I have been to see a university group that maps moss beds and trial plots. Walking tramples the plants, and hired aircraft fly too high. They want a small electric multirotor drone with a camera mount that rolls and pitches. With other groups asking, we expect 300 a year.

**Payload.** Up to 1 kg on a 1/4-20 tripod thread. Their thermal camera (body 51 × 36 × 51 mm, lens 26 mm long) goes with an Ethernet module, 80 × 60 × 35 mm, that has this thread underneath. A logging computer, 70 × 34 × 20 mm, flies too. Other cameras are up to 115 mm wide. The camera must aim from 10° above the horizon to straight down, and stay level while the craft banks 20°. Motor vibration must not blur the pictures.

**Flight.** They own 14.8 V, 5 Ah packs of 142 × 88 × 21 mm. With 1 kg on board they need five minutes and a fifth of the charge left. One stopped motor must not bring it down. The pilot must be able to tell nose from tail.

**Size.** It travels in a box: blade tips within a 1.15 m circle, height up to 380 mm on its feet. Ready to fly with the thermal camera, it may weigh 3 kg.

**Use.** Dry weather, up to 35 °C. Touchdowns reach 1 m/s. Standing on level ground, the camera must stay clear of the ground however it is aimed. Propellers get broken, and must be changed in the field with hand tools.

**Cost and our shop.** Parts and labour should stay under 1,500 euros, without camera, module, logger and pack. We are a light-engineering shop for model aircraft. There is about 15,000 euros for tooling, and two people assemble, so nothing may need fitting by hand.

**Design reasoning**

## Staying up with a kilogram and one dead motor

1. **Weight to lift.** I budget 2.5 kg ready to fly with the thermal camera. For the worst case I add the full 1 kg on top: 3.5 kg, or 34.3 N.

2. **Eight rotors.** Four cannot balance after a motor stops. Six of the chosen rotors, with one dead and its opposite idling, leave 4 × 7.3 = 29 N, which is too little. Eight leave 6 × 7.3 = 44 N at most, and about 41 N once the thrusts are shared out to hold the heading. With all running they give 58.4 N, 1.70 times the worst weight.

3. **Motor and propeller.** A 760 rpm/V outrunner drives a 254 mm propeller directly. It lifts 7.3 N at 9,800 rpm and 8.5 A. At 0.0126 N·m/A that is 0.107 N·m, under the 0.12 peak but over the 0.07 steady rating, so full power is for bursts. Hovering at 3.5 kg takes about 0.066 N·m, only 6% under the steady rating, so the windings' heat must be measured. Neighbouring shafts are 278 mm apart at the closest, so the tips clear by 24 mm; a 279 mm propeller would touch.

## Eight motors on four tubes

4. **Forked arms.** Eight radial tubes would need about 3.1 m of tube and crowd the hub. Four stubs, each splitting into two arms 78° apart, need 4 × 155 + 8 × 245 = 2,580 mm. They leave the quarters between them open for the wires, and the front and rear stubs lie in line to hang the camera from.

5. **Tube size.** All are 10 × 10 × 1 mm in 6063-T6. An M3 bolt leaves 2.5 mm beside it for the 1.7 mm motor wires; an 8 mm tube would leave 1.5 mm. At full lift the worst section is the stub at its outer hub bolt: 14.6 N × 297.5 mm × 5.3 / 322 mm⁴ = 71 MPa, against a yield of about 170. The notch at the hole and fatigue are still to be worked out before release.

6. **Sheet joints.** Moulded carbon joints would use up the tooling money and hand labour. Pairs of 1.5 mm phenolic laminate plates clamp the tubes instead. Locating holes are 3.1 mm, because bolt play grows along the arm. I estimate 6.5 mm at a rotor with all play taken one way, so two neighbours could lose 13 of their 24 mm.

7. **Wires inside.** Three wires enter each arm from below. Six leave each stub through two 6 mm side holes, which keep 2 mm of tube above and below for torsion. Nylon bushes line the holes.

## A roll axis with nothing on it

8. **Rollers instead of a shaft.** A shaft ahead of the camera blocks its view. One behind must stand over 45 mm back, to clear the tripod screw when the camera looks down, and carries everything overhung. So a yoke, 76 mm in inner radius and 90 in outer, runs on four roller axles between two plates. The middle stays free for the camera.

9. **Geared servos.** Direct-drive gimbal motors need their own drive electronics and close balance for every camera. The cost aim favours two 0.45 N·m hobby servos with spur gears. I rate them at a third of stall, with 0.9 gear efficiency:
   - Pitch, 17 to 48 teeth: 0.38 N·m. A 1 kg camera with its centre 30 mm off the axis needs 0.29.
   - Roll, 36 teeth to a sector of a 212-tooth wheel: 0.79 N·m. With the 30 mm to one side, the same camera at 25° needs 9.81 × (0.021 × 0.42 + 0.030) = 0.38, plus a little for the yoke.
   - Speeds are 152 and 73 degrees a second. The travels of 105° and 50° use 296° and 294° of the servos.

10. **Tray.** It hangs on a ball bearing at each side. A fore-and-aft slot for the tripod screw lets the user balance the camera. Between the screw heads on one side and the pivot bush on the other, 129.8 mm stays clear.

## Landing on the camera mount

11. **The mount is the legs.** Separate legs would add weight and stand in the picture. The two 2 mm plates that hold the rollers, 30 mm apart, run down to skids 313 mm apart. They hold the roll axis 113 mm above the ground. At 83 mm the tray's side plate would have only 1 mm left at full roll. At 3.5 kg each skid carries 17 N over the 225 mm between its rubber rings and bends 1.1 mm, and the rubber gives too, so the plate would touch. The extra 30 mm of leg weigh about 7 g.

12. **Soft in flight, firm on the ground.** Four silicone balls carry the mount. In flight its weight presses them. On landing the balls and the two rails across them give 1 mm; then saddles on the legs meet the deck, and two 6 × 12 mm tubes carry the load to the hanger posts. The legs have 4.5 mm below the battery shelf. For skids 108.5 mm outside the saddles I estimate that 1 m/s uses 3.3; these stand 118.5 mm outside, so I allow 3.3 × 118.5 / 108.5 = 3.6.

## Eighty amperes beside a compass

13. **One power board.** Sixteen loose supply wires would take long to fit. A six-layer heavy-copper board feeds eight motor controllers in its recesses. The battery's two pads are side by side, so their fields largely cancel at the compass.

14. **Faults.** The motor feed has no fuse, since a blown fuse drops the craft. The servos have their own converter, so a short in the mount leaves the autopilot running. The keyed battery plug is the only isolation.

15. **Cover and signals.** A clear formed dome covers the boards and lets satellite signals through. The two front arms are red.

## Making 300 sets

- Plates: phenolic laminate, routed without part tooling; inside corners suit a small cutter.
- Tubes: sawn, jig-drilled, brushed and anodised. Skids are bent.
- Small metal parts: turned, milled or sawn 6061-T6; two kinds of bracket in laser-cut, bent 5052.
- Gears: hobbed acetal against aluminium pinions.
- Propellers: moulded PA6-GF30. With 1,200 of each hand a year, two moulds are worth buying, and blades come out alike without hand work.
- Dome: PETG formed over one tool.
- Boards: FR4. Tray mat: laser-cut rubber sheet.
- Bought: motors, servos, F693ZZ bearings, dampers, radios, connectors and fasteners.

## Putting it together and taking it apart

1. Fit each motor to its arm and draw its wires through the open tube.
2. Lay stub and arms on a fork plate, lead the wires on, and close the fork.
3. Bolt the four forks between the centre plates.
4. Fit the power board with its controllers, solder 24 motor wires, and stack the autopilot boards.
5. Add battery shelf and crossbars.
6. Stack rollers and yoke on the front leg plate lying flat, close with the rear plate, then add tray, skids, deck and dampers.
7. Hang the mount by four screws; fit camera, battery, dome and, last, propellers.

A propeller comes off with one nut. The dome peels off its hook-and-loop dots.

## Against the hand-over note

- 1 kg payload: thrust is 1.70 times the weight, and both servos hold it if its centre lies within 30 mm of the middle of the pitch axis; the mount's strength is to be tested.
- One motor stopped: about 41 N against 34.3 N; control, and thrust on a nearly empty pack, to be tested. Most of the remaining motors run above their steady rating, so the pilot must land.
- Five minutes with a fifth left: hover takes 21 A at 2.6 kg, so about 33 A at 3.5 kg; 4 Ah lasts about 7 minutes. To be tested.
- Blade circle: met, 1,012 of 1,150 mm. Height: met, 360 of 380 mm.
- Mass: 2.5 kg estimated against 3 kg; to be weighed.
- Aim: met with the nose level, 15° up (10° asked) to 90° down, and 25° of roll each way (20° asked). With the nose up it falls short of straight down, and with the nose more than 5° down it falls short of 10° up; if the group needs either, the pitch travel must grow.
- 115 mm cameras: met across the tray if the thread is within 4 mm of the camera's middle, 57.5 of 61.8 mm on the tighter side. I must ask where theirs lie. A tall body must be checked against the roller lugs at full roll.
- Thermal camera, module, logger, pack and tripod thread: all have their places, but the M3 holes drawn in the first three must be checked on the group's own.
- Blur, and telling nose from tail at distance: to be tested.
- Touchdown at 1 m/s: to be tested.
- Clear of level ground: met for the thermal camera and its module, by about 37 mm. The tray's side plate has 31 mm at full roll with the skids unloaded, and about 30 at 3.5 kg. The pitch axis lies 21 mm below the roll axis, and the tripod screw 4 mm off the middle. So a lens 70 mm across that reaches 78 mm below the pitch axis keeps 113 - 99 × 0.906 - 39 × 0.423 - 1.1 = 5.7 mm at full roll. Another camera with a longer lens may touch when it looks down; the group must name its longest, and the legs grow if it does, by 20 mm at most to keep within the 380 mm height. The slack data cable may brush the ground and needs a second clip, not yet drawn; on rough ground the mount should be levelled before landing.
- 35 °C: to be tested. Minutes at full power could overheat the controllers' processors. Motors and rollers are unsealed, which dry weather allows.
- Propeller change by hand tools: met. Changing a motor needs a soldering iron.
- 1,500 euros and the tooling budget: not costed; both need quotes before release. Routed sheet, repeated tubes, hobby servos and few moulds serve them.
- No fitting by hand: not shown. The two outer rollers are set to the yoke in slots, and the arms' bolt play must be squared up; gauges for both have yet to be designed.

design.py (build123d, millimetres) builds the pieces and their assembly, and ends with product, the parts list, where each made piece names the folder of its shop programs. Its other words: bodies: what moves as one, the first standing still; joins: how the copies of a body hold; joints: a tree, each at 0 in the pose drawn; holds_by: the pair that keeps a setting, or hand, or load; couples: gears, screws, belts and cables; cables: drawn only; order: each copy with the way it comes from, and how far; show: about six seconds of the product at work; yearly: how many are made in a year; spec: the ratings, loads, sizes and flows of such a product; drives: what moves each axis; tools: tool points with their payload; balances: it walks, flies, swims or balances. Part 1 of 3:

FILE: design.py
"""Eight-rotor survey drone on four forked arms, with a roll-and-pitch camera mount that is also its legs."""
import math
from functools import cache

from build123d import *


# ---------------------------------------------------------------- fasteners
M3_CLEAR, M25_CLEAR, M2_CLEAR = 3.2, 2.7, 2.2
M3_FIT = 3.1  # holes whose bolts locate the tubes: all their play moves a rotor 6.5 mm, and the blade tips are 24 apart
TAP_DRILL = {2: 1.6, 2.5: 2.05, 3: 2.5}
CONTACT_GRIP = 0.04  # how far a plug spreads its sprung contacts
INSIDE_R = 1.2  # least inside corner of a routed plate

# ---------------------------------------------------------------- airframe
TUBE, TUBE_WALL = 10, 1
TUBE_Z = 276  # middle of the tubes above the floor
FRAME_T = 1.5
TUBE_TOP, TUBE_LOW = TUBE_Z + TUBE / 2, TUBE_Z - TUBE / 2
FRAME_TOP, FRAME_LOW = TUBE_TOP + FRAME_T, TUBE_LOW - FRAME_T
STUB_FROM, STUB_TO = 10, 165
STACK_PITCH = 45  # square of the autopilot boards' holes
STACK_BOLT_R, HUB_BOLT_R = STACK_PITCH / math.sqrt(2), (16, 50)
STUB_BOLT_R = (142, 160)
STUB_WIRE_R, STUB_WIRE_HOLE = 88, 6  # motor wires leave both sides of the stub here; the webs left above and below carry its torsion
WIRE_HOLE, BUSH_WALL = 7.5, 0.5  # motor wires enter the arm from below; each wire hole has a bush
FORK_R, FORK_ANGLE = 161, 39  # the arms' lines meet at FORK_R
ARM_FROM, ARM_TO = 15, 260  # along the arm's line
ARM_BOLT_S = (19.5, 43)
MOTOR_S = 240
ARM_WIRE_S = MOTOR_S - 19
CRUSH_D, CRUSH_HOLE = 5, 5.1  # spacers, dropped in from above, bear the hub bolts and the motor screws
FORK_ROOT, FORK_MARGIN = 137.5, 5.5
HUB_R, HUB_RIM, HUB_BORE = 86, 12, 16  # lower centre plate
HUB_CORE, HUB_ARM = 28, 8  # half sizes of the upper centre plate

# ---------------------------------------------------------------- motor, adapter, propeller
MOTOR_D, MOTOR_FOOT_D, MOTOR_SHAFT = 27.7, 22, 3.175
MOTOR_HOLES = (19, 16)  # M3 mounting cross of 28 mm outrunners
MOTOR_FLOOR, BELL_FROM, BELL_TO, CAP_TO, MOTOR_H = 4.6, 7, 18.5, 22, 26
STATOR_D, STATOR_FROM, STATOR_H, TEETH, POLES = 22, 7.8, 10, 12, 14
BEARING_TUBE_D, BEARING_TUBE_H, MOTOR_BEARING_D, MOTOR_BEARING_W = 10, 20.5, 7.94, 3.6
MOTOR_BEARING_Z = (1.6, BEARING_TUBE_H - MOTOR_BEARING_W)
RING_BORE, AIR_GAP, SHAFT_STUB = 26, 0.25, 2.5
ADAPTER_D, ADAPTER_H, ADAPTER_PCD, ADAPTER_SINK, ADAPTER_SINK_D = 17, 5, 11, 2.2, 4
STUD_D, STUD_PLAIN, STUD_L, STUD_RELIEF, STUD_ROOT = 5, 5, 14.5, 1.6, 3.8
PROP_D, PROP_PITCH, PROP_HUB_D, PROP_HUB_H, PROP_BORE = 254, 69, 13, 7, 5.1
PROP_LEAD_IN = 0.5
PROP_PART_Z, BLADE_EDGE = 4, 0.9  # the edges' land is what the melt fills
# radius, chord, share of the full blade angle, camber
BLADE = [(4, 8, 0, 1.8), (9, 9.5, 0.1, 1.9), (16, 14, 0.4, 2), (25, 19.5, 0.8, 2), (36, 23.5, 0.97, 1.9), (48, 25.5, 1, 1.8), (62, 25.5, 1, 1.6),
         (76, 24, 1, 1.4), (90, 21, 1, 1.2), (103, 17.5, 1, 0.9), (114, 13.5, 1, 0.7), (122, 9.5, 1, 0.5), (PROP_D / 2, 5, 1, 0.3)]
PROP_Z = MOTOR_H + ADAPTER_H

# ---------------------------------------------------------------- dome
DOME_Z, DOME_WALL = TUBE_Z - 3, 0.9
DOME = [(90, 0, 0), (89, 17, 8), (30, 84, 22)]  # radius, height, corner radius
DOME_CROWN, DOME_CROWN_R = 88, 120
ARCHES = [(78, 12), (108, 20)]  # span and rise over the side stubs, and over the front and rear stubs
TIE_W, TIE_T, TIE_X, TIE_Y = 2.5, 1, -76.5, (-30, -16)  # a tie through the lower plate holds the battery leads
TAB_T, TAB_W, TAB_R, TAB_H, TAB_FOOT, TAB_HOLE_R, BEND_R = 1, 16, 86, 18, 12, 79, 1.5
DOT_D = 14
SWITCH_X, SWITCH_Y, SWITCH_DROP, SWITCH_FOOT, SWITCH_BOLT_X = 88, -22, 9, 17, 76.5

# ---------------------------------------------------------------- boards
BOARD_T, BOARD_TURN = 1.6, 45
POWER_HALF, POWER_OPEN, POWER_BAND, POWER_LIFT = 60.5, 31.5, 39.3, 6
POWER_BOLT_R, POWER_EAR, TONGUE = 29, (24.5, 3), 16  # ears in the opening keep the bolts out of the band of copper
FINGER, CORNER_ARM, BAND_STEP, ESC_PLAY = (5.3, 15.7), 56.3, 35.3, 0.3
POWER_Z = FRAME_TOP + POWER_LIFT
ESC_L, ESC_W = 40, POWER_HALF - POWER_BAND
ESC_PHASE_PADS = [(-17.3, y) for y in (-5.2, 0, 5.2)]
ESC_LINK_X, ESC_LINK_Y, ESC_BUS_Y, ESC_ANCHOR = 17.6, 8.2, 5, (-16.9, 8.4)  # two wire bridges feed one end of a controller, and two anchor the other
LINK_SPAN, BRIDGE_D, BRIDGE_HOLE, BRIDGE_RISE, BRIDGE_TAIL = 5.2, 1, 1.2, 1.6, 0.8
BATTERY_PADS, BATTERY_HOLE = [(-31.5, 9), (-31.5, 16)], 3.5  # plus and minus side by side on a tongue, so that their fields cancel at the compass
POWER_BUS_SOCKET, PAYLOAD_PADS, BUZZER_PADS = (11.5, -35), [(25.5, -34.5), (29, -34.5)], [(24, 34), (27.5, 34)]
LIGHT_PADS = [(58.4, 51.5), (58.4, 55.2)]  # on each corner arm
STACK_SIZE, STACK_STEP, GPS_D = 54, 15, 72
FLIGHT_Z = FRAME_TOP + STACK_STEP
NAVI_Z = FLIGHT_Z + BOARD_T + STACK_STEP
GPS_Z = NAVI_Z + BOARD_T + STACK_STEP
FLIGHT_SOCKETS = {"bus": (10, -22), "roll": (-22, -12), "pitch": (-22, -2), "radio": (-22, 10), "trigger": (-10, 22), "navi": (22, 0)}
NAVI_SOCKETS = {"flight": (22, 0), "gps": (0, 22), "ribbon": (-21.5, 4), "telemetry": (8, -22)}
GPS_SOCKET, PATCH, PATCH_H, PATCH_FEED = (0, 24), 25, 4, (0, -1.7)

# ---------------------------------------------------------------- battery
BATTERY = (142, 88, 21)
CAGE_POST, CAGE_H = (12.5, 50), 27
SHELF_Z = FRAME_LOW - CAGE_H
SHELF = (153, 94)  # it covers the whole pack
SLOT_W = 2 * INSIDE_R
SLOT_X = (BATTERY[0] + SLOT_W) / 2  # the stop and the straps pass the shelf at the pack's ends
STRAP_Y, STRAP_W, STRAP_T = 36, 12, 1
STOP_W, STOP_RELIEF, STOP_TENON, STOP_TENON_Y, STOP_SLOT = 58, 2, (6, 4), 10, 9.8  # the stop stands between the pack and the switch
PLUG_AT, PLUG_WAY, PLUG_L, PLUG_POLES, LEAD_D = (-132.5, -2, 258.5), (0, -4, 3), 8, 2.7, 3.6
PLUG_BODY, PLUG_BLADE = (13, 7), (3.8, 1.6, 6.5)  # T connector: one blade lies across the other, so it mates one way only

# ---------------------------------------------------------------- hanger and dampers
PLATE_T = 2
HANGER_X, HANGER_Y = 36, 100
BAR_L, BAR_W, BAR_T, BAR_PAD, BAR_PAD_L, CLAMP_X = 90, 10, 4, 5, 22, 6.7
POST_D, POST_L, POST_THREAD, RISER_L = 6, 25, 8, 15
POST_NECK_Z, POST_NECK_W, POST_NECK_D = 20, 0.9, 5.4
BAR_Z = TUBE_LOW - BAR_PAD - BAR_T
DECK_TOP = BAR_Z - RISER_L - POST_L
DAMPER_X, DAMPER_Y, DAMPER_H, DAMPER_D, DAMPER_NECK, DAMPER_LIP, DAMPER_LIP_T = 51, 85, 8.5, 15, 8, 13, 3
DECK_WAIST, DECK_WINDOW = 42, (66, 88)
# On landing the deck meets the legs' saddles, and two stringers take the load to the posts. 1 m/s closes 3.6 of the 4.5 mm under the shelf
STRINGER, STRINGER_L, STRINGER_BOLT_Y, SADDLE_GAP = (6, 12), 191, 91, 1
RAIL_Z, RAIL_W, RAIL_T = DECK_TOP + DAMPER_H, 16, 3
RAIL_BOLT, RAIL_PLAY = (53, 8), (0.1, 0.5)  # below and above the rail in the legs' notches
BLOCK_X, BLOCK_STEP, BLOCK_H = (47, 70), 60, 9

# ---------------------------------------------------------------- legs and skids
LEG_GAP = 30
LEG_FACE = LEG_GAP / 2 + PLATE_T
SKID_X, SKID_Z, SKID_D, SKID_WALL, FOOT_R, FOOT_HOLE, FOOT_LEAN = 156.5, 7, 6, 1, 5.6, 8, 19  # rubber rings of 14 hold the feet 1.3 off the ground
SKID_REAR, SKID_FRONT, SKID_BEND, SKID_BEND_R, SKID_TIP = 130, 104, 20, 30, 34
SKID_RING_Y, SKID_RING_W, SKID_CAP_L, SKID_CAP_T, SKID_CAP_BORE = (-100, 125), 4, 6, 0.7, 5.8
LEG_SPACERS = [(103.3, 154.4), (140, 59)]
EAR_BOLT, EAR_INNER, EAR_TOP, SADDLE_Z, HUMP = (65.5, RAIL_Z), 45, 236.5, DECK_TOP - PLATE_T - SADDLE_GAP, (31, 225)
LEG_SPARE_HOLES, LEG_EYE, LEG_EYE_D = [(75.5, 203), (20, 199)], (65, 209.5), 5.5
ARCH_R = 80

# ---------------------------------------------------------------- roll
ROLL_Z, ROLL_POSE, ROLL_TRAVEL = 113, 2, 25
YOKE_IN, YOKE_OUT, YOKE_GAP, YOKE_END, YOKE_DEEP = 76, 90, 20, -34, -99
YOKE_FACE, YOKE_MID = YOKE_GAP / 2 + PLATE_T, (YOKE_IN + YOKE_OUT) / 2
YOKE_SPACER_ANGLE, CROWN_R, CROWN_LUG = 57, 74.5, 3.8
YOKE_SLOTS = [(43, 52), (62, 81), (88, 91), (-52, -43), (-69, -62)]  # degrees from the crown
ROLLER_ANGLE, ROLLER_PLAY, ROLLER_SET = 32, 0.05, 0.5  # slots set the outer rollers to the yoke
BEARING_BORE, BEARING_D, BEARING_W, FLANGE_D, FLANGE_T, INNER_RING_D = 3, 8, 4, 9.5, 0.9, 4.6  # F693ZZ
ROLLER_R = (YOKE_IN - BEARING_D / 2 - ROLLER_PLAY, YOKE_OUT + BEARING_D / 2 + ROLLER_PLAY)
SLEEVE_D, SLEEVE_BORE, FLANGE_PLAY = 4.6, 3.1, 0.2
SLEEVE_L = YOKE_GAP - 2 * (FLANGE_T + FLANGE_PLAY)  # the flanges run between the yoke's plates, so the sheet's thickness doesn't count
COLLAR_L = (LEG_GAP - SLEEVE_L) / 2 - BEARING_W
MODULE, BACKLASH, GEAR_W = 0.8, 0.06, 6
SECTOR_TEETH, ROLL_TEETH, SECTOR_SPAN, SECTOR_IN, SECTOR_BOLT, SECTOR_BOLT_R = 212, 36, 37, 77.7, 18, 80.7  # 37 of 212 teeth; the roll takes 294 degrees of the servo
ROLL_SERVO_Z = ROLL_Z + MODULE * (SECTOR_TEETH + ROLL_TEETH) / 2
LINK_L, LINK_W, LINK_ANGLE, CROWN_SPACERS = 9.5, 7, 27, (10, 8)

# ---------------------------------------------------------------- servos
SERVO_L, SERVO_W, SERVO_UP, SERVO_DOWN, SERVO_AXIS = 32, 16.5, 8, 20, 8.5
SERVO_EARS, SERVO_EAR_T, SERVO_HOLES = 44.5, 2, (38.8, 8)
SERVO_CASE_SCREWS, SERVO_SEAMS = (27, 11.8), (-16, -2)
SERVO_COLLAR, SPLINE_H, SPLINE_D, SPLINE_ROOT, SPLINE_TEETH = 1.5, 3.5, 5.9, 5.4, 25  # standard 25-tooth servo spline
NUT_PLATE = (6, 14, 3)
SERVO_MID = SERVO_AXIS - SERVO_L / 2
SPLINE_TOP = SERVO_UP + SERVO_COLLAR + SPLINE_H
PINION_Z, PINION_L, PINION_SINK, PINION_SINK_D = SERVO_UP + SERVO_COLLAR + 0.3, 6.5, 1.8, 6.5

# ---------------------------------------------------------------- pitch
PITCH_DROP, WHEEL_TEETH, PITCH_TEETH = 21, 48, 17
PITCH_CENTRES = MODULE * (WHEEL_TEETH + PITCH_TEETH) / 2
PITCH_RANGE = [-15, 90]  # 296 degrees of the servo
HOUSING_X, HOUSING_T, HOUSING_ENDS, BLOCK_BOLT_DROP = -79, 6, (-12, 58), 8
PIVOT_X, SEAT_D = YOKE_IN + FLANGE_T, BEARING_D - 0.01  # a light press
CHEEK_X = (-60, 73)  # inner faces
CHEEK_TOP_R, TRAY_DROP, TRAY_T, TRAY_DEPTH = 14, 28.5, 3, 60
CHEEK_R, TRAY_TAPER_X, TRAY_END = 34.5, (-48, 52), 24
HUB_D, HUB_FLANGE, HUB_SPIGOT, WHEEL_BOLT_R = 14, 8, 6, 9.5
HUB_L = CHEEK_X[0] - PLATE_T - GEAR_W - HOUSING_X - FLANGE_T
TRAY_TENON, MORTISE_W, CHEEK_BOLT_Y, CHEEK_BOLT_L = 4, 3.4, 7, 8
SQUARE_NUT, NUT_IN, NUT_SLOT = (5.5, 1.8), 3.5, (7.7, 2)  # DIN 562 nuts lie in cross slots of the tray
BUSH_FLANGE, BUSH_HOLE = (8, 1), 4.65  # the idle pivot; 129.8 stays clear between the cheeks for a reflex camera
BUSH_L = BUSH_FLANGE[1] + YOKE_IN - CHEEK_X[1]
THUMB_X, THUMB_D, THUMB_H, THUMB_SLOT, TRIPOD_D, TRIPOD_PITCH = 4, 35, 9, 30, 6.35, 1.27  # 1/4-20 UNC tripod thread
TRIPOD_L, TRIPOD_GAP = 19.05, 1  # the screw is run in as deep as the payload takes it; the wheel on it then clamps
MAT_L, MAT_INSET, MAT_T = 118, 2, 1.5

# ---------------------------------------------------------------- payload
ETHERNET, ETHERNET_X = (80, 60, 35), 5
ETHERNET_Z = MAT_T - TRAY_DROP
RISER, RISER_T, RISER_BOSS, RISER_H = (56, 52), 3, (36, 24), 9
CAMERA, CAMERA_Y, CAMERA_BOLT_X, RISER_BOLT = (51, 36, 51), -6, 11, (20, 20)
CAMERA_Z = ETHERNET_Z + ETHERNET[2] + RISER_H
LENS_D, LENS_L, LENS_Z, GLASS_D, LENS_THREAD, LENS_SPIGOT = 40, 26, 24.5, 14, 24, 5
CAMERA_EDGE, CAMERA_SEAM, CAMERA_PLUG_L, CAMERA_PLUG_TONGUE = 6, 7, 20, (6, 10, 3)
LENS_GROOVES, LENS_STEPS = (9, 12, 15), (12, 9.5)
DATA_SOCKET, LOGGER_SOCKET = (-22, 18), -1
LOGGER, LOGGER_AT, LOGGER_LIFT = (70, 34, 20), (46, 206.5), 6
LOGGER_INLET_X, BARREL, SUPPLY_PLUG = 22, (5.5, 9.5), (8, 14)  # 5.5 x 2.1 barrel connector

UP, DOWN, FORE, AFT, LEFT, RIGHT = (0, 0, 1), (0, 0, -1), (0, -1, 0), (0, 1, 0), (-1, 0, 0), (1, 0, 0)
MIN_Z = (Align.CENTER, Align.CENTER, Align.MIN)
MAX_Z = (Align.CENTER, Align.CENTER, Align.MAX)


# ================================================================ drawing aids
def polar(r, degrees, about=(0, 0)):
    return about[0] + r * math.cos(math.radians(degrees)), about[1] + r * math.sin(math.radians(degrees))


def turned(point, degrees):
    return polar(point[1], degrees + 90, polar(point[0], degrees))


def outline(corners):
    """A face through corners (x, y, radius), each rounded by its own radius."""
    points, arcs, edges = [Vector(c[0], c[1]) for c in corners], [], []
    for k, (p, corner) in enumerate(zip(points, corners)):
        a, b = (points[k - 1] - p).normalized(), (points[(k + 1) % len(points)] - p).normalized()
        half, r = math.acos(a.dot(b)) / 2, corner[2]
        arcs.append((p + a * (r / math.tan(half)), p + (a + b).normalized() * (r / math.sin(half) - r), p + b * (r / math.tan(half)), r))
    for (start, middle, end, r), following in zip(arcs, arcs[1:] + arcs[:1]):
        if r:
            edges.append(Edge.make_three_point_arc(start, middle, end))
        if (following[0] - end).length > 1e-6:
            edges.append(Edge.make_line(end, following[0]))
    face = Face(Wire(edges))
    return face if face.normal_at().Z > 0 else -face


def mirrored(half):
    """The corners of a symmetric outline from those of its right half."""
    return half + [(-x, y, r) for x, y, r in reversed(half) if x]


def fourfold(quarter):
    return [(*turned(c, 90 * k), c[2]) for k in range(4) for c in quarter]


def quad(x, y):
    return [(i * x, j * y) for j in (-1, 1) for i in (-1, 1)]


def near(sketch, *points):
    return [sketch.vertices().sort_by_distance((*p, 0))[0] for p in points]


def tooth_edges(teeth, numbers):
    """Involute flanks, tips and roots of the teeth with these numbers; tooth 0 points along +x."""
    pitch = MODULE * teeth / 2
    base, tip, root = pitch * math.cos(math.radians(20)), pitch + MODULE, pitch - 1.25 * MODULE
    involute = lambda r: math.sqrt(r * r - base * base) / base - math.acos(base / r)
    half = lambda r: math.degrees((math.pi * MODULE / 2 - BACKLASH) / (2 * pitch) + involute(pitch) - involute(max(r, base)))
    low, step, edges = max(base, root), 360 / teeth, []
    for k in numbers:
        at = lambda r, side: polar(r, k * step + side * half(r))
        for side in (-1, 1):
            edges.append(Edge.make_three_point_arc(*(at(r, side) for r in (low, (low + tip) / 2, tip))))
            if low > root:
                edges.append(Edge.make_line(at(root, side), at(low, side)))
        edges.append(Edge.make_three_point_arc(at(tip, -1), at(tip, 0), at(tip, 1)))
        edges.append(Edge.make_three_point_arc(polar(root, (k - 0.5) * step), polar(root, (k - 0.49) * step), at(root, -1)))
        edges.append(Edge.make_three_point_arc(at(root, 1), polar(root, (k + 0.49) * step), polar(root, (k + 0.5) * step)))
    return edges


def gear_face(teeth):
    face = Face(Wire.combine(tooth_edges(teeth, range(teeth)))[0])
    return face if face.normal_at().Z > 0 else -face


def spline_points():
    return [polar((SPLINE_ROOT if k % 2 else SPLINE_D) / 2, k * 180 / SPLINE_TEETH) for k in range(2 * SPLINE_TEETH)]


def section(points):
    """A half section (radius, z) to revolve about z."""
    return Plane.XZ * outline([(*p, 0)[:3] for p in points])


@cache
def tapped(d, depth):
    """The room of a blind tapped hole that runs from z = 0 down: thread, tap drill and drill point."""
    core, drilled = TAP_DRILL[d] / 2, depth + 0.6 * d
    return Solid.revolve(section([(0, 0), (d / 2, 0), (d / 2, -depth), (core, -depth), (core, -drilled), (0, -drilled - 0.6 * core)]), 360, Axis.Z)


def at(point, way=(0, 0, 1)):
    """A place whose z runs along way."""
    return Plane(point, z_dir=way).location


# ================================================================ airframe
def on_arm(s, side=1, across=0):
    """A point of a fork that lies along +x: s along one of its arms, and across it away from the other arm."""
    x, y = turned((s, across), FORK_ANGLE)
    return FORK_R + x, side * y


def square_tube(start, end, width=TUBE, height=TUBE):
    with BuildPart() as tube:
        with BuildSketch(Plane.YZ.offset(start)):
            Rectangle(width, height)
            Rectangle(width - 2 * TUBE_WALL, height - 2 * TUBE_WALL, mode=Mode.SUBTRACT)
        extrude(amount=end - start)
    return tube.part


MOTOR_BOLT_S = (MOTOR_S - MOTOR_HOLES[0] / 2, MOTOR_S + MOTOR_HOLES[0] / 2)


def make_arm():
    tube = square_tube(ARM_FROM, ARM_TO)
    with BuildPart() as arm:
        add(tube)
        with Locations(*[(s, 0) for s in ARM_BOLT_S]):
            Cylinder(M3_FIT / 2, TUBE, mode=Mode.SUBTRACT)
        with Locations(*[(s, 0) for s in MOTOR_BOLT_S]):
            Cylinder(M3_CLEAR / 2, TUBE, mode=Mode.SUBTRACT)
            Cylinder(CRUSH_HOLE / 2, TUBE, align=MIN_Z, mode=Mode.SUBTRACT)
        with Locations((ARM_WIRE_S, 0)):
            Cylinder(WIRE_HOLE / 2, TUBE, align=MAX_Z, mode=Mode.SUBTRACT)
    return arm.part


def make_stub():
    tube = square_tube(STUB_FROM, STUB_TO)
    with BuildPart() as stub:
        add(tube)
        with Locations(*[(r, 0) for r in HUB_BOLT_R + STUB_BOLT_R]):
            Cylinder(M3_FIT / 2, TUBE, mode=Mode.SUBTRACT)
        with Locations(*[(r, 0) for r in HUB_BOLT_R]):
            Cylinder(CRUSH_HOLE / 2, TUBE, align=MIN_Z, mode=Mode.SUBTRACT)
        with Locations((STACK_BOLT_R, 0)):
            Cylinder(M3_CLEAR / 2, TUBE, mode=Mode.SUBTRACT)
        with Locations((STUB_WIRE_R, 0)):
            Cylinder(STUB_WIRE_HOLE / 2, TUBE, rotation=(90, 0, 0), mode=Mode.SUBTRACT)
    return stub.part


FORK_HOLES = [(r, 0) for r in STUB_BOLT_R] + [on_arm(s, side) for side in (1, -1) for s in ARM_BOLT_S]


def make_fork_plate():
    tip = ARM_BOLT_S[1] + FORK_MARGIN
    half = [(FORK_ROOT, FORK_MARGIN + 0.5, 4), (FORK_R - 4, FORK_MARGIN + 2, 20), (*on_arm(tip, 1, FORK_MARGIN), 4), (*on_arm(tip, 1, -FORK_MARGIN), 4)]
    with BuildPart() as plate:
        with BuildSketch():
            add(outline(half + [(FORK_R + 32, 0, 30)] + [(x, -y, r) for x, y, r in reversed(half)]))
            with Locations(*FORK_HOLES):
                Circle(M3_FIT / 2, mode=Mode.SUBTRACT)
        extrude(amount=FRAME_T)
    return plate.part


HUB_HOLES = [polar(r, 90 * k) for r in HUB_BOLT_R for k in range(4)]
STACK = [polar(STACK_BOLT_R, 90 * k) for k in range(4)]
POWER_HOLES = [polar(POWER_BOLT_R, BOARD_TURN + 90 * k) for k in range(4)]
TAB_HOLES = [polar(TAB_HOLE_R, 45 + 90 * k) for k in range(4)]
SWITCH_HOLES = [(SWITCH_BOLT_X, SWITCH_Y + y) for y in (-4, 4)]


def make_upper_centre_plate():
    tip, waist = HUB_BOLT_R[1] + 6, HUB_CORE * math.sqrt(2)
    lug = [(*turned((u, v), 45), r) for u, v, r in ((HUB_CORE, -4.5, 2), (POWER_BOLT_R + 4, -3.5, 3), (POWER_BOLT_R + 4, 3.5, 3), (HUB_CORE, 4.5, 2))]
    with BuildPart() as plate:
        with BuildSketch():
            add(outline(fourfold([(tip, -HUB_ARM, 5), (tip, HUB_ARM, 5), (waist - HUB_ARM, HUB_ARM, 6), *lug, (HUB_ARM, waist - HUB_ARM, 6)])))
            Circle(HUB_BORE / 2, mode=Mode.SUBTRACT)
            with Locations(*HUB_HOLES):
                Circle(M3_FIT / 2, mode=Mode.SUBTRACT)
            with Locations(*STACK, *POWER_HOLES):
                Circle(M3_CLEAR / 2, mode=Mode.SUBTRACT)
        extrude(amount=FRAME_T)
    return plate.part


def make_lower_centre_plate():
    inner = HUB_R - HUB_RIM - 1
    window = outline([(20, 38, 4), (38, 20, 4), (*polar(inner, 16), 4), (*polar(inner + 6, 45), 60), (*polar(inner, 74), 4)])
    with BuildPart() as plate:
        with BuildSketch():
            Circle(HUB_R)
            Circle(HUB_BORE / 2, mode=Mode.SUBTRACT)
            with PolarLocations(0, 4):
                add(window, mode=Mode.SUBTRACT)
            with Locations(*HUB_HOLES):
                Circle(M3_FIT / 2, mode=Mode.SUBTRACT)
            with Locations(*STACK, *POWER_HOLES, *TAB_HOLES, *SWITCH_HOLES, *quad(*CAGE_POST), *[(TIE_X, y) for y in TIE_Y]):
                Circle(M3_CLEAR / 2, mode=Mode.SUBTRACT)
            with Locations((SLOT_X, -STOP_TENON_Y), (SLOT_X, STOP_TENON_Y)):
                SlotOverall(STOP_SLOT, SLOT_W, rotation=90, mode=Mode.SUBTRACT)
        extrude(amount=FRAME_T)
    return plate.part


def angle_bracket(foot, height, holes, window=0):
    """A bent strip with a round top: its back lies on x = 0 and its foot on z = 0, toward -x."""
    with BuildPart() as bracket:
        with BuildSketch(Plane.XZ):
            add(outline([(-foot, 0, 0), (0, 0, BEND_R + TAB_T), (0, height - TAB_W / 2, 0), (-TAB_T, height - TAB_W / 2, 0), (-TAB_T, TAB_T, BEND_R), (-foot, TAB_T, 0)]))
        extrude(amount=TAB_W / 2, both=True)
        with BuildSketch(Plane.YZ):
            with Locations((0, height - TAB_W / 2)):
                Circle(TAB_W / 2)
                Rectangle(TAB_W, TAB_W, align=(Align.CENTER, Align.MIN), mode=Mode.INTERSECT)
        extrude(amount=-TAB_T)
        with Locations(*holes):
            Cylinder(M3_CLEAR / 2, 4 * TAB_T, mode=Mode.SUBTRACT)
        if window:
            with Locations((0, 0, height - TAB_W / 2)):
                Cylinder(window / 2, 4 * TAB_T, rotation=(0, 90, 0), mode=Mode.SUBTRACT)
    return bracket.part


DOME_TAB = (TAB_FOOT, TAB_H, [(TAB_HOLE_R - TAB_R, 0)])
SWITCH_BRACKET = (SWITCH_FOOT, SWITCH_DROP + TAB_W / 2, [(x - SWITCH_X - TAB_T, y - SWITCH_Y) for x, y in SWITCH_HOLES], 6.2)


def make_dome_tab():
    return angle_bracket(*DOME_TAB)


def make_switch_bracket():
    return angle_bracket(*SWITCH_BRACKET)


def dome_body(inset=0.0, below=0.0):
    """The solid within the dome's outer face, or within a face that lies inset from it."""
    (r0, z0, _), (r1, z1, _) = DOME[:2]
    whole = outline(mirrored([(0, DOME_CROWN, DOME_CROWN_R), *DOME[:0:-1], (r0 + (r0 - r1) / (z1 - z0) * 20, -20, 0)]))
    with BuildPart() as body:
        with BuildSketch(Plane.XZ):
            add(whole)
            if inset:
                offset(amount=-inset, kind=Kind.INTERSECTION)
            with Locations((0, -below)):
                Rectangle(2 * r0, 2 * DOME_CROWN, align=Align.MIN, mode=Mode.INTERSECT)
        revolve(axis=Axis.Z)
    return body.part


def arch_radius(span, rise):
    return (span ** 2 / 4 + rise ** 2) / (2 * rise)


def make_dome():
    outside, inside = dome_body(), dome_body(DOME_WALL, 1)
    with BuildPart() as dome:
        add(outside)
        add(inside, mode=Mode.SUBTRACT)
        for plane, (span, rise) in zip((Plane.YZ, Plane.XZ), ARCHES):
            with BuildSketch(plane):
                with Locations((0, rise - arch_radius(span, rise))):
                    Circle(arch_radius(span, rise))
            extrude(amount=DOME[0][0] + 1, both=True, mode=Mode.SUBTRACT)
    return dome.part


def make_dome_dot():
    inside = dome_body(DOME_WALL, 1)
    with BuildPart() as dot:
        with BuildSketch(Plane.YZ.offset(TAB_R)):
            with Locations((0, TUBE_LOW + TAB_H - TAB_W / 2 - DOME_Z)):
                Circle(DOT_D / 2)
        extrude(amount=6)
        add(inside.rotate(Axis.Z, 180), mode=Mode.INTERSECT)
    return dot.part


def make_battery_shelf():
    tip, side, end = SHELF[0] / 2, SHELF[1] / 2, CAGE_POST[1] + 5
    with BuildPart() as shelf:
        with BuildSketch():
            add(outline(mirrored([(18, end, 4), (20, side, 2), (tip, side, 4), (tip, -side, 4), (20, -side, 2), (18, -end, 4)])))
            with GridLocations(40, 38, 2, 2):
                RectangleRounded(30, 28, 6, mode=Mode.SUBTRACT)
            with Locations(*quad(*CAGE_POST)):
                Circle(M3_CLEAR / 2, mode=Mode.SUBTRACT)
            with Locations(*quad(SLOT_X, STRAP_Y)):
                SlotCenterToCenter(STRAP_W, SLOT_W, rotation=90, mode=Mode.SUBTRACT)
            with Locations((SLOT_X, 0)):
                SlotOverall(STOP_SLOT, SLOT_W, rotation=90, mode=Mode.SUBTRACT)
        extrude(amount=FRAME_T)
    return shelf.part


def make_battery_stop():  # its tenons stand in the shelf and in the lower centre plate
    half, reach, side, top = STOP_TENON[0] / 2, STOP_TENON[1], STOP_W / 2, CAGE_H - STOP_RELIEF
    inner, outer = STOP_TENON_Y - half, STOP_TENON_Y + half
    with BuildPart() as stop:
        with BuildSketch():
            add(outline(mirrored([(inner, CAGE_H, INSIDE_R), (inner, CAGE_H + reach, 2), (outer, CAGE_H + reach, 2), (outer, top, INSIDE_R), (side, top, 2),
                                  (side, 0, 2), (half, 0, INSIDE_R), (half, -reach, 2)])))
        extrude(amount=PLATE_T)
    return stop.part


# ================================================================ motor, as sold
MOTOR_SCREW_HOLES = [polar(MOTOR_HOLES[k % 2] / 2, 90 * k) for k in range(4)]
ADAPTER_HOLES = [polar(ADAPTER_PCD / 2, 120 * k) for k in range(3)]


def make_motor_base():
    r, seat, (low, high) = MOTOR_D / 2, MOTOR_BEARING_D / 2, MOTOR_BEARING_Z
    with BuildPart() as base:
        revolve(section([(seat, 0), (MOTOR_FOOT_D / 2 + 0.6, 0), (r, MOTOR_FLOOR), (r, BELL_FROM - 0.3), (r - 1, BELL_FROM - 0.3), (r - 1, MOTOR_FLOOR),
                         (BEARING_TUBE_D / 2, MOTOR_FLOOR), (BEARING_TUBE_D / 2, BEARING_TUBE_H), (seat, BEARING_TUBE_H), (seat, high), (seat - 0.8, high),
                         (seat - 0.8, low + MOTOR_BEARING_W), (seat, low + MOTOR_BEARING_W)]), Axis.Z)
        with Locations(*MOTOR_SCREW_HOLES):
            Cylinder(1.5, 2 * MOTOR_FLOOR, mode=Mode.SUBTRACT)
        with PolarLocations(9.2, 4, 45):
            Cylinder(2.8, 2 * MOTOR_FLOOR, mode=Mode.SUBTRACT)  # air inlets
    return base.part


def make_motor_stator():
    with BuildPart() as stator:
        with BuildSketch(Plane.XY.offset(STATOR_FROM)):
            Circle(STATOR_D / 2)
            with PolarLocations(0, TEETH, 180 / TEETH):
                add(outline([(6.2, -0.8, 0), (10, -1.85, 0), (10.2, -0.6, 0), (12, -0.6, 0), (12, 0.6, 0), (10.2, 0.6, 0), (10, 1.85, 0), (6.2, 0.8, 0)]), mode=Mode.SUBTRACT)
            Circle(BEARING_TUBE_D / 2, mode=Mode.SUBTRACT)
        extrude(amount=STATOR_H)
    return stator.part


def make_motor_windings():
    with BuildPart() as coil:
        with BuildSketch(Plane.YZ.offset(6.5)):
            with Locations((0, STATOR_FROM + STATOR_H / 2)):
                SlotOverall(STATOR_H + 3.6, 3.3, rotation=90)
                Rectangle(1.7, STATOR_H, mode=Mode.SUBTRACT)
        extrude(amount=3.4)
    with BuildPart() as windings:
        with PolarLocations(0, TEETH):
            add(coil.part)
        with Locations((0, 0, STATOR_FROM - 2.4)):  # the coils' joining wires
            Cylinder(7.5, 1, align=MIN_Z)
            Cylinder(BEARING_TUBE_D / 2, 1, align=MIN_Z, mode=Mode.SUBTRACT)
    return windings.part


def make_motor_bearing():
    with BuildPart() as bearing:
        Cylinder(MOTOR_BEARING_D / 2, MOTOR_BEARING_W, align=MIN_Z)
        Hole(MOTOR_SHAFT / 2 + 0.02)
    return bearing.part


def make_motor_shaft():
    r, clip = MOTOR_SHAFT / 2, MOTOR_BEARING_Z[0] - 0.05
    with BuildPart() as shaft:
        revolve(section([(0, 0.4), (r, 0.4), (r, clip - 0.5), (3, clip - 0.5), (3, clip), (r, clip), (r, MOTOR_H + SHAFT_STUB - 0.3), (r - 0.3, MOTOR_H + SHAFT_STUB), (0, MOTOR_H + SHAFT_STUB)]), Axis.Z)
    return shaft.part


def make_motor_cap():
    r, hub = MOTOR_D / 2, BEARING_TUBE_H + 0.05
    with BuildPart() as cap:
        revolve(section([(MOTOR_SHAFT / 2, hub), (2.6, hub), (2.6, CAP_TO), (9.5, CAP_TO), (12, CAP_TO - 1.5), (12, BELL_TO - 0.5), (RING_BORE / 2, BELL_TO - 0.5),
                         (RING_BORE / 2, BELL_TO), (r, BELL_TO), (r, CAP_TO - 0.5), (ADAPTER_D / 2, MOTOR_H), (MOTOR_SHAFT / 2, MOTOR_H)]), Axis.Z)
        with Locations((0, 0, MOTOR_H)):
            with Locations(*ADAPTER_HOLES):
                Cylinder(1, 10, mode=Mode.SUBTRACT)
            with PolarLocations(10.4, 6, 30):
                Cylinder(1.5, 13, mode=Mode.SUBTRACT)  # air outlets
    return cap.part


def make_motor_ring():
    with BuildPart() as ring:
        with BuildSketch(Plane.XY.offset(BELL_FROM)):
            Circle(MOTOR_D / 2)
            Circle(RING_BORE / 2, mode=Mode.SUBTRACT)
        extrude(amount=BELL_TO - BELL_FROM)
    return ring.part


def make_motor_magnets():
    with BuildPart() as magnets:
        with BuildSketch(Plane.XY.offset(STATOR_FROM - 0.3)):
            Circle(RING_BORE / 2)
            Circle(STATOR_D / 2 + AIR_GAP, mode=Mode.SUBTRACT)
            with PolarLocations(STATOR_D / 2, POLES):
                Rectangle(3.4, 1, mode=Mode.SUBTRACT)
        extrude(amount=BELL_TO - 0.5 - STATOR_FROM + 0.3)
    return magnets.part


# ================================================================ propeller drive
ADAPTER_BORE, ADAPTER_PILOT = 3.2, 3.6


def make_prop_adapter():
    r, top, neck = STUD_D / 2, ADAPTER_H + STUD_L, ADAPTER_H + STUD_PLAIN
    with BuildPart() as adapter:
        revolve(section([(0, ADAPTER_PILOT), (ADAPTER_BORE / 2, ADAPTER_PILOT), (ADAPTER_BORE / 2, 0), (ADAPTER_D / 2, 0), (ADAPTER_D / 2, ADAPTER_H - 0.3), (ADAPTER_D / 2 - 0.3, ADAPTER_H), (r, ADAPTER_H),
                         (r, neck), (STUD_ROOT / 2, neck), (STUD_ROOT / 2, neck + STUD_RELIEF), (r, neck + STUD_RELIEF), (r, top - 0.6), (r - 0.6, top), (0, top)]), Axis.Z)
        with Locations(*[(*p, ADAPTER_H) for p in ADAPTER_HOLES]):
            CounterBoreHole(M2_CLEAR / 2, ADAPTER_SINK_D / 2, ADAPTER_SINK)
    return adapter.part


def blade_edges(row, hand):
    """The leading and the trailing edge of a blade section, as points of the mould's parting."""
    r, chord, share, _ = row
    angle = share * math.atan(PROP_PITCH / (2 * math.pi * r))
    lead = 0.5 - 0.1 * min(r / 40, 1)
    return [Vector(r, hand * f * chord * math.cos(angle), PROP_PART_Z + min(r / 60, 1) * share + f * chord * math.sin(angle)) for f in (lead, lead - 1)]


def blade_section(row, hand):
    """A flat-bottomed aerofoil with a land at each edge."""
    nose, tail = blade_edges(row, hand)
    up = Vector(0, 0, BLADE_EDGE / 2)
    back = [nose + (tail - nose) * f + up + Vector(0, 0, row[3] * h) for f, h in ((0, 0), (0.1, 0.6), (0.33, 1), (0.66, 0.68), (1, 0))]
    return Wire([Edge.make_spline(back, parameters=[0, 0.14, 0.36, 0.67, 1]), Edge.make_line(tail + up, tail - up), Edge.make_line(tail - up, nose - up), Edge.make_line(nose - up, nose + up)])


def propeller(hand):
    """hand 1 turns anticlockwise as seen from above."""
    blade = Solid.make_loft([blade_section(row, hand) for row in BLADE])
    r, draft = PROP_HUB_D / 2, math.tan(math.radians(1.5))
    with BuildPart() as prop:
        revolve(section([(PROP_BORE / 2, PROP_LEAD_IN), (PROP_BORE / 2 + PROP_LEAD_IN, 0), (r - 3 * draft, 0), (r, PROP_PART_Z - 1), (r, PROP_PART_Z + 1), (r - 2 * draft, PROP_HUB_H),
                         (PROP_BORE / 2, PROP_HUB_H)]).rotate(Axis.Z, 90), Axis.Z)
        with PolarLocations(0, 2):
            add(blade)
    return prop.part


def make_propeller_ccw():
    return propeller(1)


def make_propeller_cw():
    return propeller(-1)


# ================================================================ boards
POWER_OUTLINE = fourfold([(POWER_HALF, POWER_HALF, 1), (CORNER_ARM, POWER_HALF, 1), (CORNER_ARM, POWER_BAND, 1), (FINGER[1], POWER_BAND, 1), (FINGER[1], POWER_HALF, 1), (FINGER[0], POWER_HALF, 1),
                          (FINGER[0], POWER_BAND, 1), (-BAND_STEP, POWER_BAND, 1), (-BAND_STEP, POWER_HALF, 1)])
POWER_OPENING = [(*turned(c, 90 * k), 1.5) for k, low in enumerate((POWER_EAR[1], POWER_EAR[1], TONGUE, POWER_EAR[1]))
                 for c in ((POWER_OPEN, -low - 7), (POWER_EAR[0], -low), POWER_EAR, (POWER_OPEN, POWER_EAR[1] + 7), (POWER_OPEN, POWER_OPEN - 4), (POWER_OPEN - 4, POWER_OPEN))]
ESC_SEATS = [(*turned((x, POWER_BAND + ESC_PLAY + ESC_W / 2), 90 * k), 90 * k + turn)
             for k in range(4) for x, turn in ((FINGER[0] - ESC_PLAY - ESC_L / 2, 0), (FINGER[1] + ESC_PLAY + ESC_L / 2, 180))]
ESC_BRIDGE_HOLES = [(x, s * y) for x, y in ((ESC_LINK_X, ESC_LINK_Y), ESC_ANCHOR) for s in (1, -1)]


def beyond(seat, point):
    """Where a bridge from this point of a controller meets the power board."""
    u, v = turned((point[0] + math.copysign(LINK_SPAN, point[0]), point[1]), seat[2])
    return seat[0] + u, seat[1] + v


def make_power_board():
    with BuildPart() as board:
        with BuildSketch():
            add(outline(POWER_OUTLINE))
            add(outline(POWER_OPENING), mode=Mode.SUBTRACT)
            with PolarLocations(POWER_BOLT_R, 4):
                Circle(M3_CLEAR / 2, mode=Mode.SUBTRACT)
            with Locations(*BATTERY_PADS):
                Circle(BATTERY_HOLE / 2, mode=Mode.SUBTRACT)
            with Locations(*[beyond(seat, p) for seat in ESC_SEATS for p in ESC_BRIDGE_HOLES]):
                Circle(BRIDGE_HOLE / 2, mode=Mode.SUBTRACT)
        extrude(amount=BOARD_T)
    return board.part


def make_motor_controller():
    with BuildPart() as board:
        with BuildSketch():
            RectangleRounded(ESC_L, ESC_W, 1.5)
            with Locations(*ESC_BRIDGE_HOLES):
                Circle(BRIDGE_HOLE / 2, mode=Mode.SUBTRACT)
        extrude(amount=BOARD_T)
    return board.part


def make_wire_bridge():  # z = 0 is the boards' underside
    top = BOARD_T + BRIDGE_RISE
    with BuildPart() as bridge:
        with BuildLine(Plane.XZ) as path:
            FilletPolyline((0, -BRIDGE_TAIL), (0, top), (LINK_SPAN, top), (LINK_SPAN, -BRIDGE_TAIL), radius=1.5 * BRIDGE_D)
        with BuildSketch(Plane.XY.offset(-BRIDGE_TAIL)):
            Circle(BRIDGE_D / 2)
        sweep(path=path.line)
    return bridge.part


def stack_board(round_one=False):
    with BuildPart() as board:
        with BuildSketch():
            Circle(GPS_D / 2) if round_one else RectangleRounded(STACK_SIZE, STACK_SIZE, 4)
            with GridLocations(STACK_PITCH, STACK_PITCH, 2, 2):
                Circle(M3_CLEAR / 2, mode=Mode.SUBTRACT)
        extrude(amount=BOARD_T)
    return board.part


def make_flight_controller():
    return stack_board()


def make_navigation_board():
    return stack_board()


def make_satellite_board():
    return stack_board(round_one=True)


# ================================================================ hanger
def make_crossbar():
    with BuildPart() as bar:
        with BuildSketch():
            RectangleRounded(BAR_L, BAR_W, 2)
        extrude(amount=BAR_T)
        Box(BAR_PAD_L, BAR_W, BAR_T + BAR_PAD, align=MIN_Z)
        with Locations(*[(s * x, 0) for s in (-1, 1) for x in (CLAMP_X, HANGER_X)]):
            Hole(M3_CLEAR / 2)
    return bar.part


def make_clamp_plate():
    with BuildPart() as plate:
        with BuildSketch():
            RectangleRounded(BAR_PAD_L, BAR_W, 3)
            with GridLocations(2 * CLAMP_X, 1, 2, 1):
                Circle(M3_CLEAR / 2, mode=Mode.SUBTRACT)
        extrude(amount=TRAY_T)
    return plate.part


def make_hanger_post():
    with BuildPart() as post:
        Cylinder(POST_D / 2, POST_L, align=MIN_Z)
        chamfer(post.edges().filter_by(GeomType.CIRCLE), 0.3)
        with BuildSketch(Plane.XY.offset(POST_NECK_Z)):
            Circle(POST_D / 2)
            Circle(POST_NECK_D / 2, mode=Mode.SUBTRACT)
        extrude(amount=POST_NECK_W, mode=Mode.SUBTRACT)
        with Locations(at((0, 0, POST_L)), at((0, 0, 0), (0, 0, -1))):
            add(tapped(3, POST_THREAD), mode=Mode.SUBTRACT)
    return post.part


def make_damper_deck():
    lobe, end = DAMPER_X + 8, HANGER_Y + 6
    half = [(HANGER_X + 6, end, 6), (lobe, DAMPER_Y + 5, 8), (lobe, DAMPER_Y - 6, 8), (DECK_WAIST, DAMPER_Y - 25, 20)]
    with BuildPart() as deck:
        with BuildSketch():
            add(outline(mirrored(half + [(x, -y, r) for x, y, r in reversed(half)])))
            RectangleRounded(*DECK_WINDOW, 4, mode=Mode.SUBTRACT)  # for the legs' crown and the roll servo
            with Locations(*quad(18, 69)):
                RectangleRounded(28, 36, 6, mode=Mode.SUBTRACT)
            with Locations(*quad(DAMPER_X, DAMPER_Y)):
                Circle(DAMPER_NECK / 2, mode=Mode.SUBTRACT)
            with Locations(*quad(HANGER_X, HANGER_Y), *quad(HANGER_X, STRINGER_BOLT_Y)):
                Circle(M3_CLEAR / 2, mode=Mode.SUBTRACT)
        extrude(amount=PLATE_T)
    return deck.part


def make_deck_stringer():
    tube = square_tube(-STRINGER_L / 2, STRINGER_L / 2, *STRINGER)
    with BuildPart() as stringer:
        add(tube)
        with GridLocations(2 * STRINGER_BOLT_Y, 1, 2, 1):
            Hole(M3_CLEAR / 2)
    return stringer.part


def make_damper_rail():
    with BuildPart() as rail:
        with BuildSketch():
            SlotCenterToCenter(2 * DAMPER_Y, RAIL_W, rotation=90)
            with GridLocations(1, 2 * DAMPER_Y, 1, 2):
                Circle(DAMPER_NECK / 2, mode=Mode.SUBTRACT)
            with Locations(*[(RAIL_BOLT[0] - DAMPER_X, s * RAIL_BOLT[1]) for s in (-1, 1)]):
                Circle(M3_CLEAR / 2, mode=Mode.SUBTRACT)
        extrude(amount=RAIL_T)
    return rail.part


SIDE_THREAD, EAR_THREAD = 6, 7


def make_rail_block():  # z = 0 is the rail's seat
    with BuildPart() as block:
        with Locations((sum(BLOCK_X) / 2, 0)):
            Box(BLOCK_X[1] - BLOCK_X[0], LEG_GAP, BLOCK_H)
        with Locations((BLOCK_STEP, 0)):
            Box(20, LEG_GAP, BLOCK_H, align=(Align.MAX, Align.CENTER, Align.MIN), mode=Mode.SUBTRACT)
        with Locations(*[(RAIL_BOLT[0], s * RAIL_BOLT[1]) for s in (-1, 1)]):
            Hole(1.5)
        with Locations(*[at((EAR_BOLT[0], s * LEG_GAP / 2, 0), (0, s, 0)) for s in (-1, 1)]):
            add(tapped(3, EAR_THREAD), mode=Mode.SUBTRACT)
    return block.part


def make_damper():
    neck, lip, top, low = DAMPER_NECK / 2, DAMPER_LIP / 2, DAMPER_H + RAIL_T, -PLATE_T - DAMPER_LIP_T
    with BuildPart() as damper:
        revolve(section([(2.5, low), (lip, low, 1.5), (lip, -PLATE_T), (neck, -PLATE_T), (neck, 0), (DAMPER_D / 2, 0, 3), (DAMPER_D / 2, DAMPER_H, 3), (neck, DAMPER_H),
                         (neck, top), (lip, top), (lip, top + DAMPER_LIP_T, 1.5), (2.5, top + DAMPER_LIP_T), (2.5, DAMPER_H - 1.8), (5.7, DAMPER_H - 1.8, 1.5), (5.7, 1.8, 1.5), (2.5, 1.8)]), Axis.Z)
    return damper.part


# ================================================================ legs
ROLLERS = [polar(r, 90 + s * ROLLER_ANGLE, (0, ROLL_Z)) for r in ROLLER_R for s in (-1, 1)]
SERVO_EAR_HOLES = [(SERVO_MID + x, y) for x, y in quad(SERVO_HOLES[0] / 2, SERVO_HOLES[1] / 2)]
ROLL_EARS = [(x, ROLL_SERVO_Z + z) for x, z in SERVO_EAR_HOLES]
both_sides = lambda points: [(s * x, z) for x, z in points for s in (-1, 1)]

def make_leg_plate():
    foot = lambda side: (*polar(FOOT_R * math.sqrt(2), FOOT_LEAN - 90 + 45 * side, (SKID_X, SKID_Z)), FOOT_R - 0.1)
    lug = lambda r, side, corner: (*polar(4.5 * side, -ROLLER_ANGLE, polar(r, 90 - ROLLER_ANGLE, (0, ROLL_Z))), corner)
    notch = (RAIL_Z - RAIL_PLAY[0], RAIL_Z + RAIL_T + RAIL_PLAY[1])
    half = [(*HUMP, 3), (HUMP[0], SADDLE_Z, 1.5), (EAR_INNER, SADDLE_Z, 2),
            (EAR_INNER, notch[0], 0.5), (BLOCK_STEP + 0.5, notch[0], INSIDE_R), (BLOCK_STEP + 0.5, notch[1], INSIDE_R), (EAR_INNER, notch[1], 0.5),
            (EAR_INNER, EAR_TOP, 2), (69, EAR_TOP, 8), (123, 141, 700), foot(1), foot(-1), (102, 127, 200), (59, 174, 30),
            lug(ARCH_R, 1, 2), lug(ROLLER_R[0] - 4.5, 1, 4.4), lug(ROLLER_R[0] - 4.5, -1, 4.4), lug(ARCH_R, -1, 2), (0, ROLL_Z + ARCH_R + 9, ARCH_R - 8)]
    windows = [[(82, 197, 2), (70.5, 178, 6), (87, 154.5, 7), (99.5, 164, 7)],
               [(99.5, 140.5, 4.5), (110, 145, 4.5), (137, 70, 1.2)],
               [(35, 213.5, 4), (57.5, 213.5, 2), (57.5, 203.5, 7), (66, 200, 1.5), (57.5, 191.5, 2), (54, 197.6, 4), (45.5, 197.6, 4), (43, 191, 2), (33, 195, 5)]]
    with BuildPart() as leg:
        with BuildSketch():
            add(outline(mirrored(half)))
            for window in windows:
                for side in (-1, 1):
                    add(outline([(side * x, z, r) for x, z, r in window]), mode=Mode.SUBTRACT)
            with Locations((SERVO_MID, ROLL_SERVO_Z)):
                RectangleRounded(SERVO_L + 0.4, SERVO_W + 0.4, INSIDE_R, mode=Mode.SUBTRACT)
            with Locations(*ROLL_EARS):
                Circle(M25_CLEAR / 2, mode=Mode.SUBTRACT)
            with Locations(*both_sides([*LEG_SPACERS, EAR_BOLT, *LEG_SPARE_HOLES])):
                Circle(M3_CLEAR / 2, mode=Mode.SUBTRACT)
            with Locations(*both_sides([LEG_EYE])):
                Circle(LEG_EYE_D / 2, mode=Mode.SUBTRACT)
            with Locations(*ROLLERS[:2]):
                Circle(SLEEVE_BORE / 2, mode=Mode.SUBTRACT)
            for roller, side in zip(ROLLERS[2:], (-1, 1)):
                with Locations(roller):
                    SlotCenterToCenter(2 * ROLLER_SET, SLEEVE_BORE, rotation=90 + side * ROLLER_ANGLE, mode=Mode.SUBTRACT)
            with Locations(*both_sides([(SKID_X, SKID_Z)])):
                Circle(FOOT_HOLE / 2, mode=Mode.SUBTRACT)
        extrude(amount=PLATE_T)
    return leg.part


SKID_KNEE = polar(SKID_BEND_R, -90 - SKID_BEND, (-SKID_FRONT, SKID_BEND_R))
SKID_END = polar(SKID_TIP, 180 - SKID_BEND, SKID_KNEE)


def make_skid():
    with BuildPart() as skid:
        with BuildLine(Plane.YZ) as path:
            run = Line((SKID_REAR, 0), (-SKID_FRONT, 0))
            bend = JernArc((-SKID_FRONT, 0), (-1, 0), SKID_BEND_R, -SKID_BEND)
            Line(SKID_KNEE, SKID_END)
        with BuildSketch(Plane(run @ 0, z_dir=run % 0)):
            Circle(SKID_D / 2)
            Circle(SKID_D / 2 - SKID_WALL, mode=Mode.SUBTRACT)
        sweep(path=path.line)
    return skid.part


def make_skid_grommet():  # as stretched over skid and plate
    r, neck = SKID_D / 2, FOOT_HOLE / 2
    with BuildPart() as grommet:
        revolve(section([(r, -1.8), (5.3, -1.8, 0.8), (5.3, 0), (neck, 0), (neck, PLATE_T), (5.3, PLATE_T), (5.3, PLATE_T + 1.8, 0.8), (r, PLATE_T + 1.8)]), Axis.Z)
    return grommet.part


def make_skid_ring():  # as stretched over the skid
    with BuildPart() as ring:
        revolve(section([(SKID_D / 2, -SKID_RING_W / 2), (SKID_Z, -SKID_RING_W / 2, 1.5), (SKID_Z, SKID_RING_W / 2, 1.5), (SKID_D / 2, SKID_RING_W / 2)]), Axis.Z)
    return ring.part


def make_skid_cap():  # the skid's end lies at z = 0
    r = SKID_CAP_BORE / 2
    with BuildPart() as cap:
        revolve(section([(0, 0), (r, 0), (r, -SKID_CAP_L), (r + SKID_CAP_T, -SKID_CAP_L), (r + SKID_CAP_T, 2 * SKID_CAP_T, 1.5), (0, 2 * SKID_CAP_T)]), Axis.Z)
    return cap.part


# ================================================================ roll
def sleeve(d, bore, length, edge=0.0):
    with BuildPart() as part:
        Cylinder(d / 2, length, align=MIN_Z)
        if edge:
            chamfer(part.edges().filter_by(GeomType.CIRCLE), edge)
        Hole(bore / 2)
    return part.part


def make_roller_collar():
    return sleeve(SLEEVE_D, SLEEVE_BORE, COLLAR_L)


def make_roller_sleeve():
    return sleeve(SLEEVE_D, SLEEVE_BORE, SLEEVE_L)


def make_bearing_inner():  # the band round it is the ring of balls
    r = INNER_RING_D / 2
    with BuildPart() as ring:
        revolve(section([(BEARING_BORE / 2, 0), (r, 0), (r, 1.3), (r + 0.9, 1.3), (r + 0.9, 2.7), (r, 2.7), (r, BEARING_W), (BEARING_BORE / 2, BEARING_W)]), Axis.Z)
    return ring.part


def make_bearing_outer():  # the flange lies at z = 0
    r, race = INNER_RING_D / 2 + 0.04, BEARING_D / 2 - 0.6
    with BuildPart() as ring:
        revolve(section([(r, 0.25), (race, 0.25), (race, 0), (FLANGE_D / 2, 0), (FLANGE_D / 2, FLANGE_T), (BEARING_D / 2, FLANGE_T), (BEARING_D / 2, BEARING_W), (race, BEARING_W),
                         (race, BEARING_W - 0.25), (r, BEARING_W - 0.25), (r, 2.73), (r + 0.9, 2.73), (r + 0.9, 1.27), (r, 1.27)]), Axis.Z)
    return ring.part


YOKE_SPACERS = [polar(YOKE_MID, 90 + s * YOKE_SPACER_ANGLE) for s in (-1, 1)]
SECTOR_HOLES = [polar(SECTOR_BOLT_R, 90 + s * SECTOR_BOLT) for s in (-1, 1)]
BLOCK_HOLES = [(x, -PITCH_DROP + s * BLOCK_BOLT_DROP) for x in (HOUSING_X - HOUSING_T / 2, PIVOT_X + HOUSING_T / 2) for s in (-1, 1)]


def make_yoke_plate():
    blend = polar(YOKE_OUT, 152)
    deep_end = outline([(-YOKE_IN, YOKE_END, 0), (-YOKE_IN, blend[1], 0), (*blend, 0), (-88, 38, 10), (YOKE_DEEP, 24, 12), (YOKE_DEEP, YOKE_END, 8)])
    with BuildPart() as yoke:
        with BuildSketch() as plan:
            Circle(YOKE_OUT)
            with Locations((0, YOKE_END)):
                Rectangle(2 * YOKE_OUT, 2 * YOKE_OUT, align=(Align.CENTER, Align.MAX), mode=Mode.SUBTRACT)
            add(deep_end)
            Circle(YOKE_IN, mode=Mode.SUBTRACT)
            Rectangle(2 * YOKE_IN, 2 * YOKE_IN, align=(Align.CENTER, Align.MAX), mode=Mode.SUBTRACT)
            with Locations((0, CROWN_R)):
                Circle(CROWN_LUG)
            fillet(near(plan, (-CROWN_LUG, YOKE_IN), (CROWN_LUG, YOKE_IN)), INSIDE_R)
            fillet(near(plan, blend, (-YOKE_IN, YOKE_END), (YOKE_IN, YOKE_END), (YOKE_OUT, YOKE_END)), 3)
            for start, end in YOKE_SLOTS:
                SlotArc(Edge.make_circle(YOKE_MID, start_angle=90 - end, end_angle=90 - start), 3, mode=Mode.SUBTRACT)
            with Locations((-87, -PITCH_DROP)):
                RectangleRounded(6.5, 6.5, INSIDE_R, mode=Mode.SUBTRACT)
            with Locations((-89, 3), (-89, 16)):
                SlotOverall(7, 3.5, rotation=90, mode=Mode.SUBTRACT)
            with Locations(*YOKE_SPACERS, *SECTOR_HOLES, *BLOCK_HOLES, (0, CROWN_R)):
                Circle(M3_CLEAR / 2, mode=Mode.SUBTRACT)
        extrude(amount=PLATE_T)
    return yoke.part


SECTOR_HALF = SECTOR_SPAN * 180 / SECTOR_TEETH


def make_gear_sector():  # its middle tooth points along +x
    root = MODULE * (SECTOR_TEETH / 2 - 1.25)
    ends = [Edge.make_line(polar(root, s * SECTOR_HALF), polar(SECTOR_IN, s * SECTOR_HALF)) for s in (-1, 1)]
    back = Edge.make_three_point_arc(*(polar(SECTOR_IN, s * SECTOR_HALF) for s in (-1, 0, 1)))
    face = Face(Wire.combine(tooth_edges(SECTOR_TEETH, range(-(SECTOR_SPAN // 2), SECTOR_SPAN // 2 + 1)) + ends + [back])[0])
    with BuildPart() as sector:
        extrude(face, GEAR_W, dir=(0, 0, 1))
        with Locations(*[turned(p, -90) for p in SECTOR_HOLES]):
            Hole(1.5)
    return sector.part


def pinion(teeth):
    with BuildPart() as gear:
        extrude(gear_face(teeth), PINION_L)
        with BuildSketch():
            Polygon(*spline_points(), align=None)
        extrude(amount=SPLINE_TOP - PINION_Z, mode=Mode.SUBTRACT)
        with Locations((0, 0, PINION_L)):
            CounterBoreHole(M3_CLEAR / 2, PINION_SINK_D / 2, PINION_SINK)
    return gear.part


def make_roll_pinion():
    return pinion(ROLL_TEETH)


def make_pitch_pinion():
    return pinion(PITCH_TEETH)


def make_nut_plate():
    with BuildPart() as plate:
        Box(*NUT_PLATE, align=MIN_Z)
        with GridLocations(1, SERVO_HOLES[1], 1, 2):
            Hole(1.25)
    return plate.part


def make_cable_link():  # a spare hanger for another camera's lead
    with BuildPart() as link:
        with BuildSketch():
            with Locations((LINK_L / 2, 0)):
                SlotCenterToCenter(LINK_L, LINK_W)
            Circle(M3_CLEAR / 2, mode=Mode.SUBTRACT)
            with Locations((LINK_L - 2, 0)):
                SlotCenterToCenter(4, 3, mode=Mode.SUBTRACT)
        extrude(amount=PLATE_T)
    return link.part
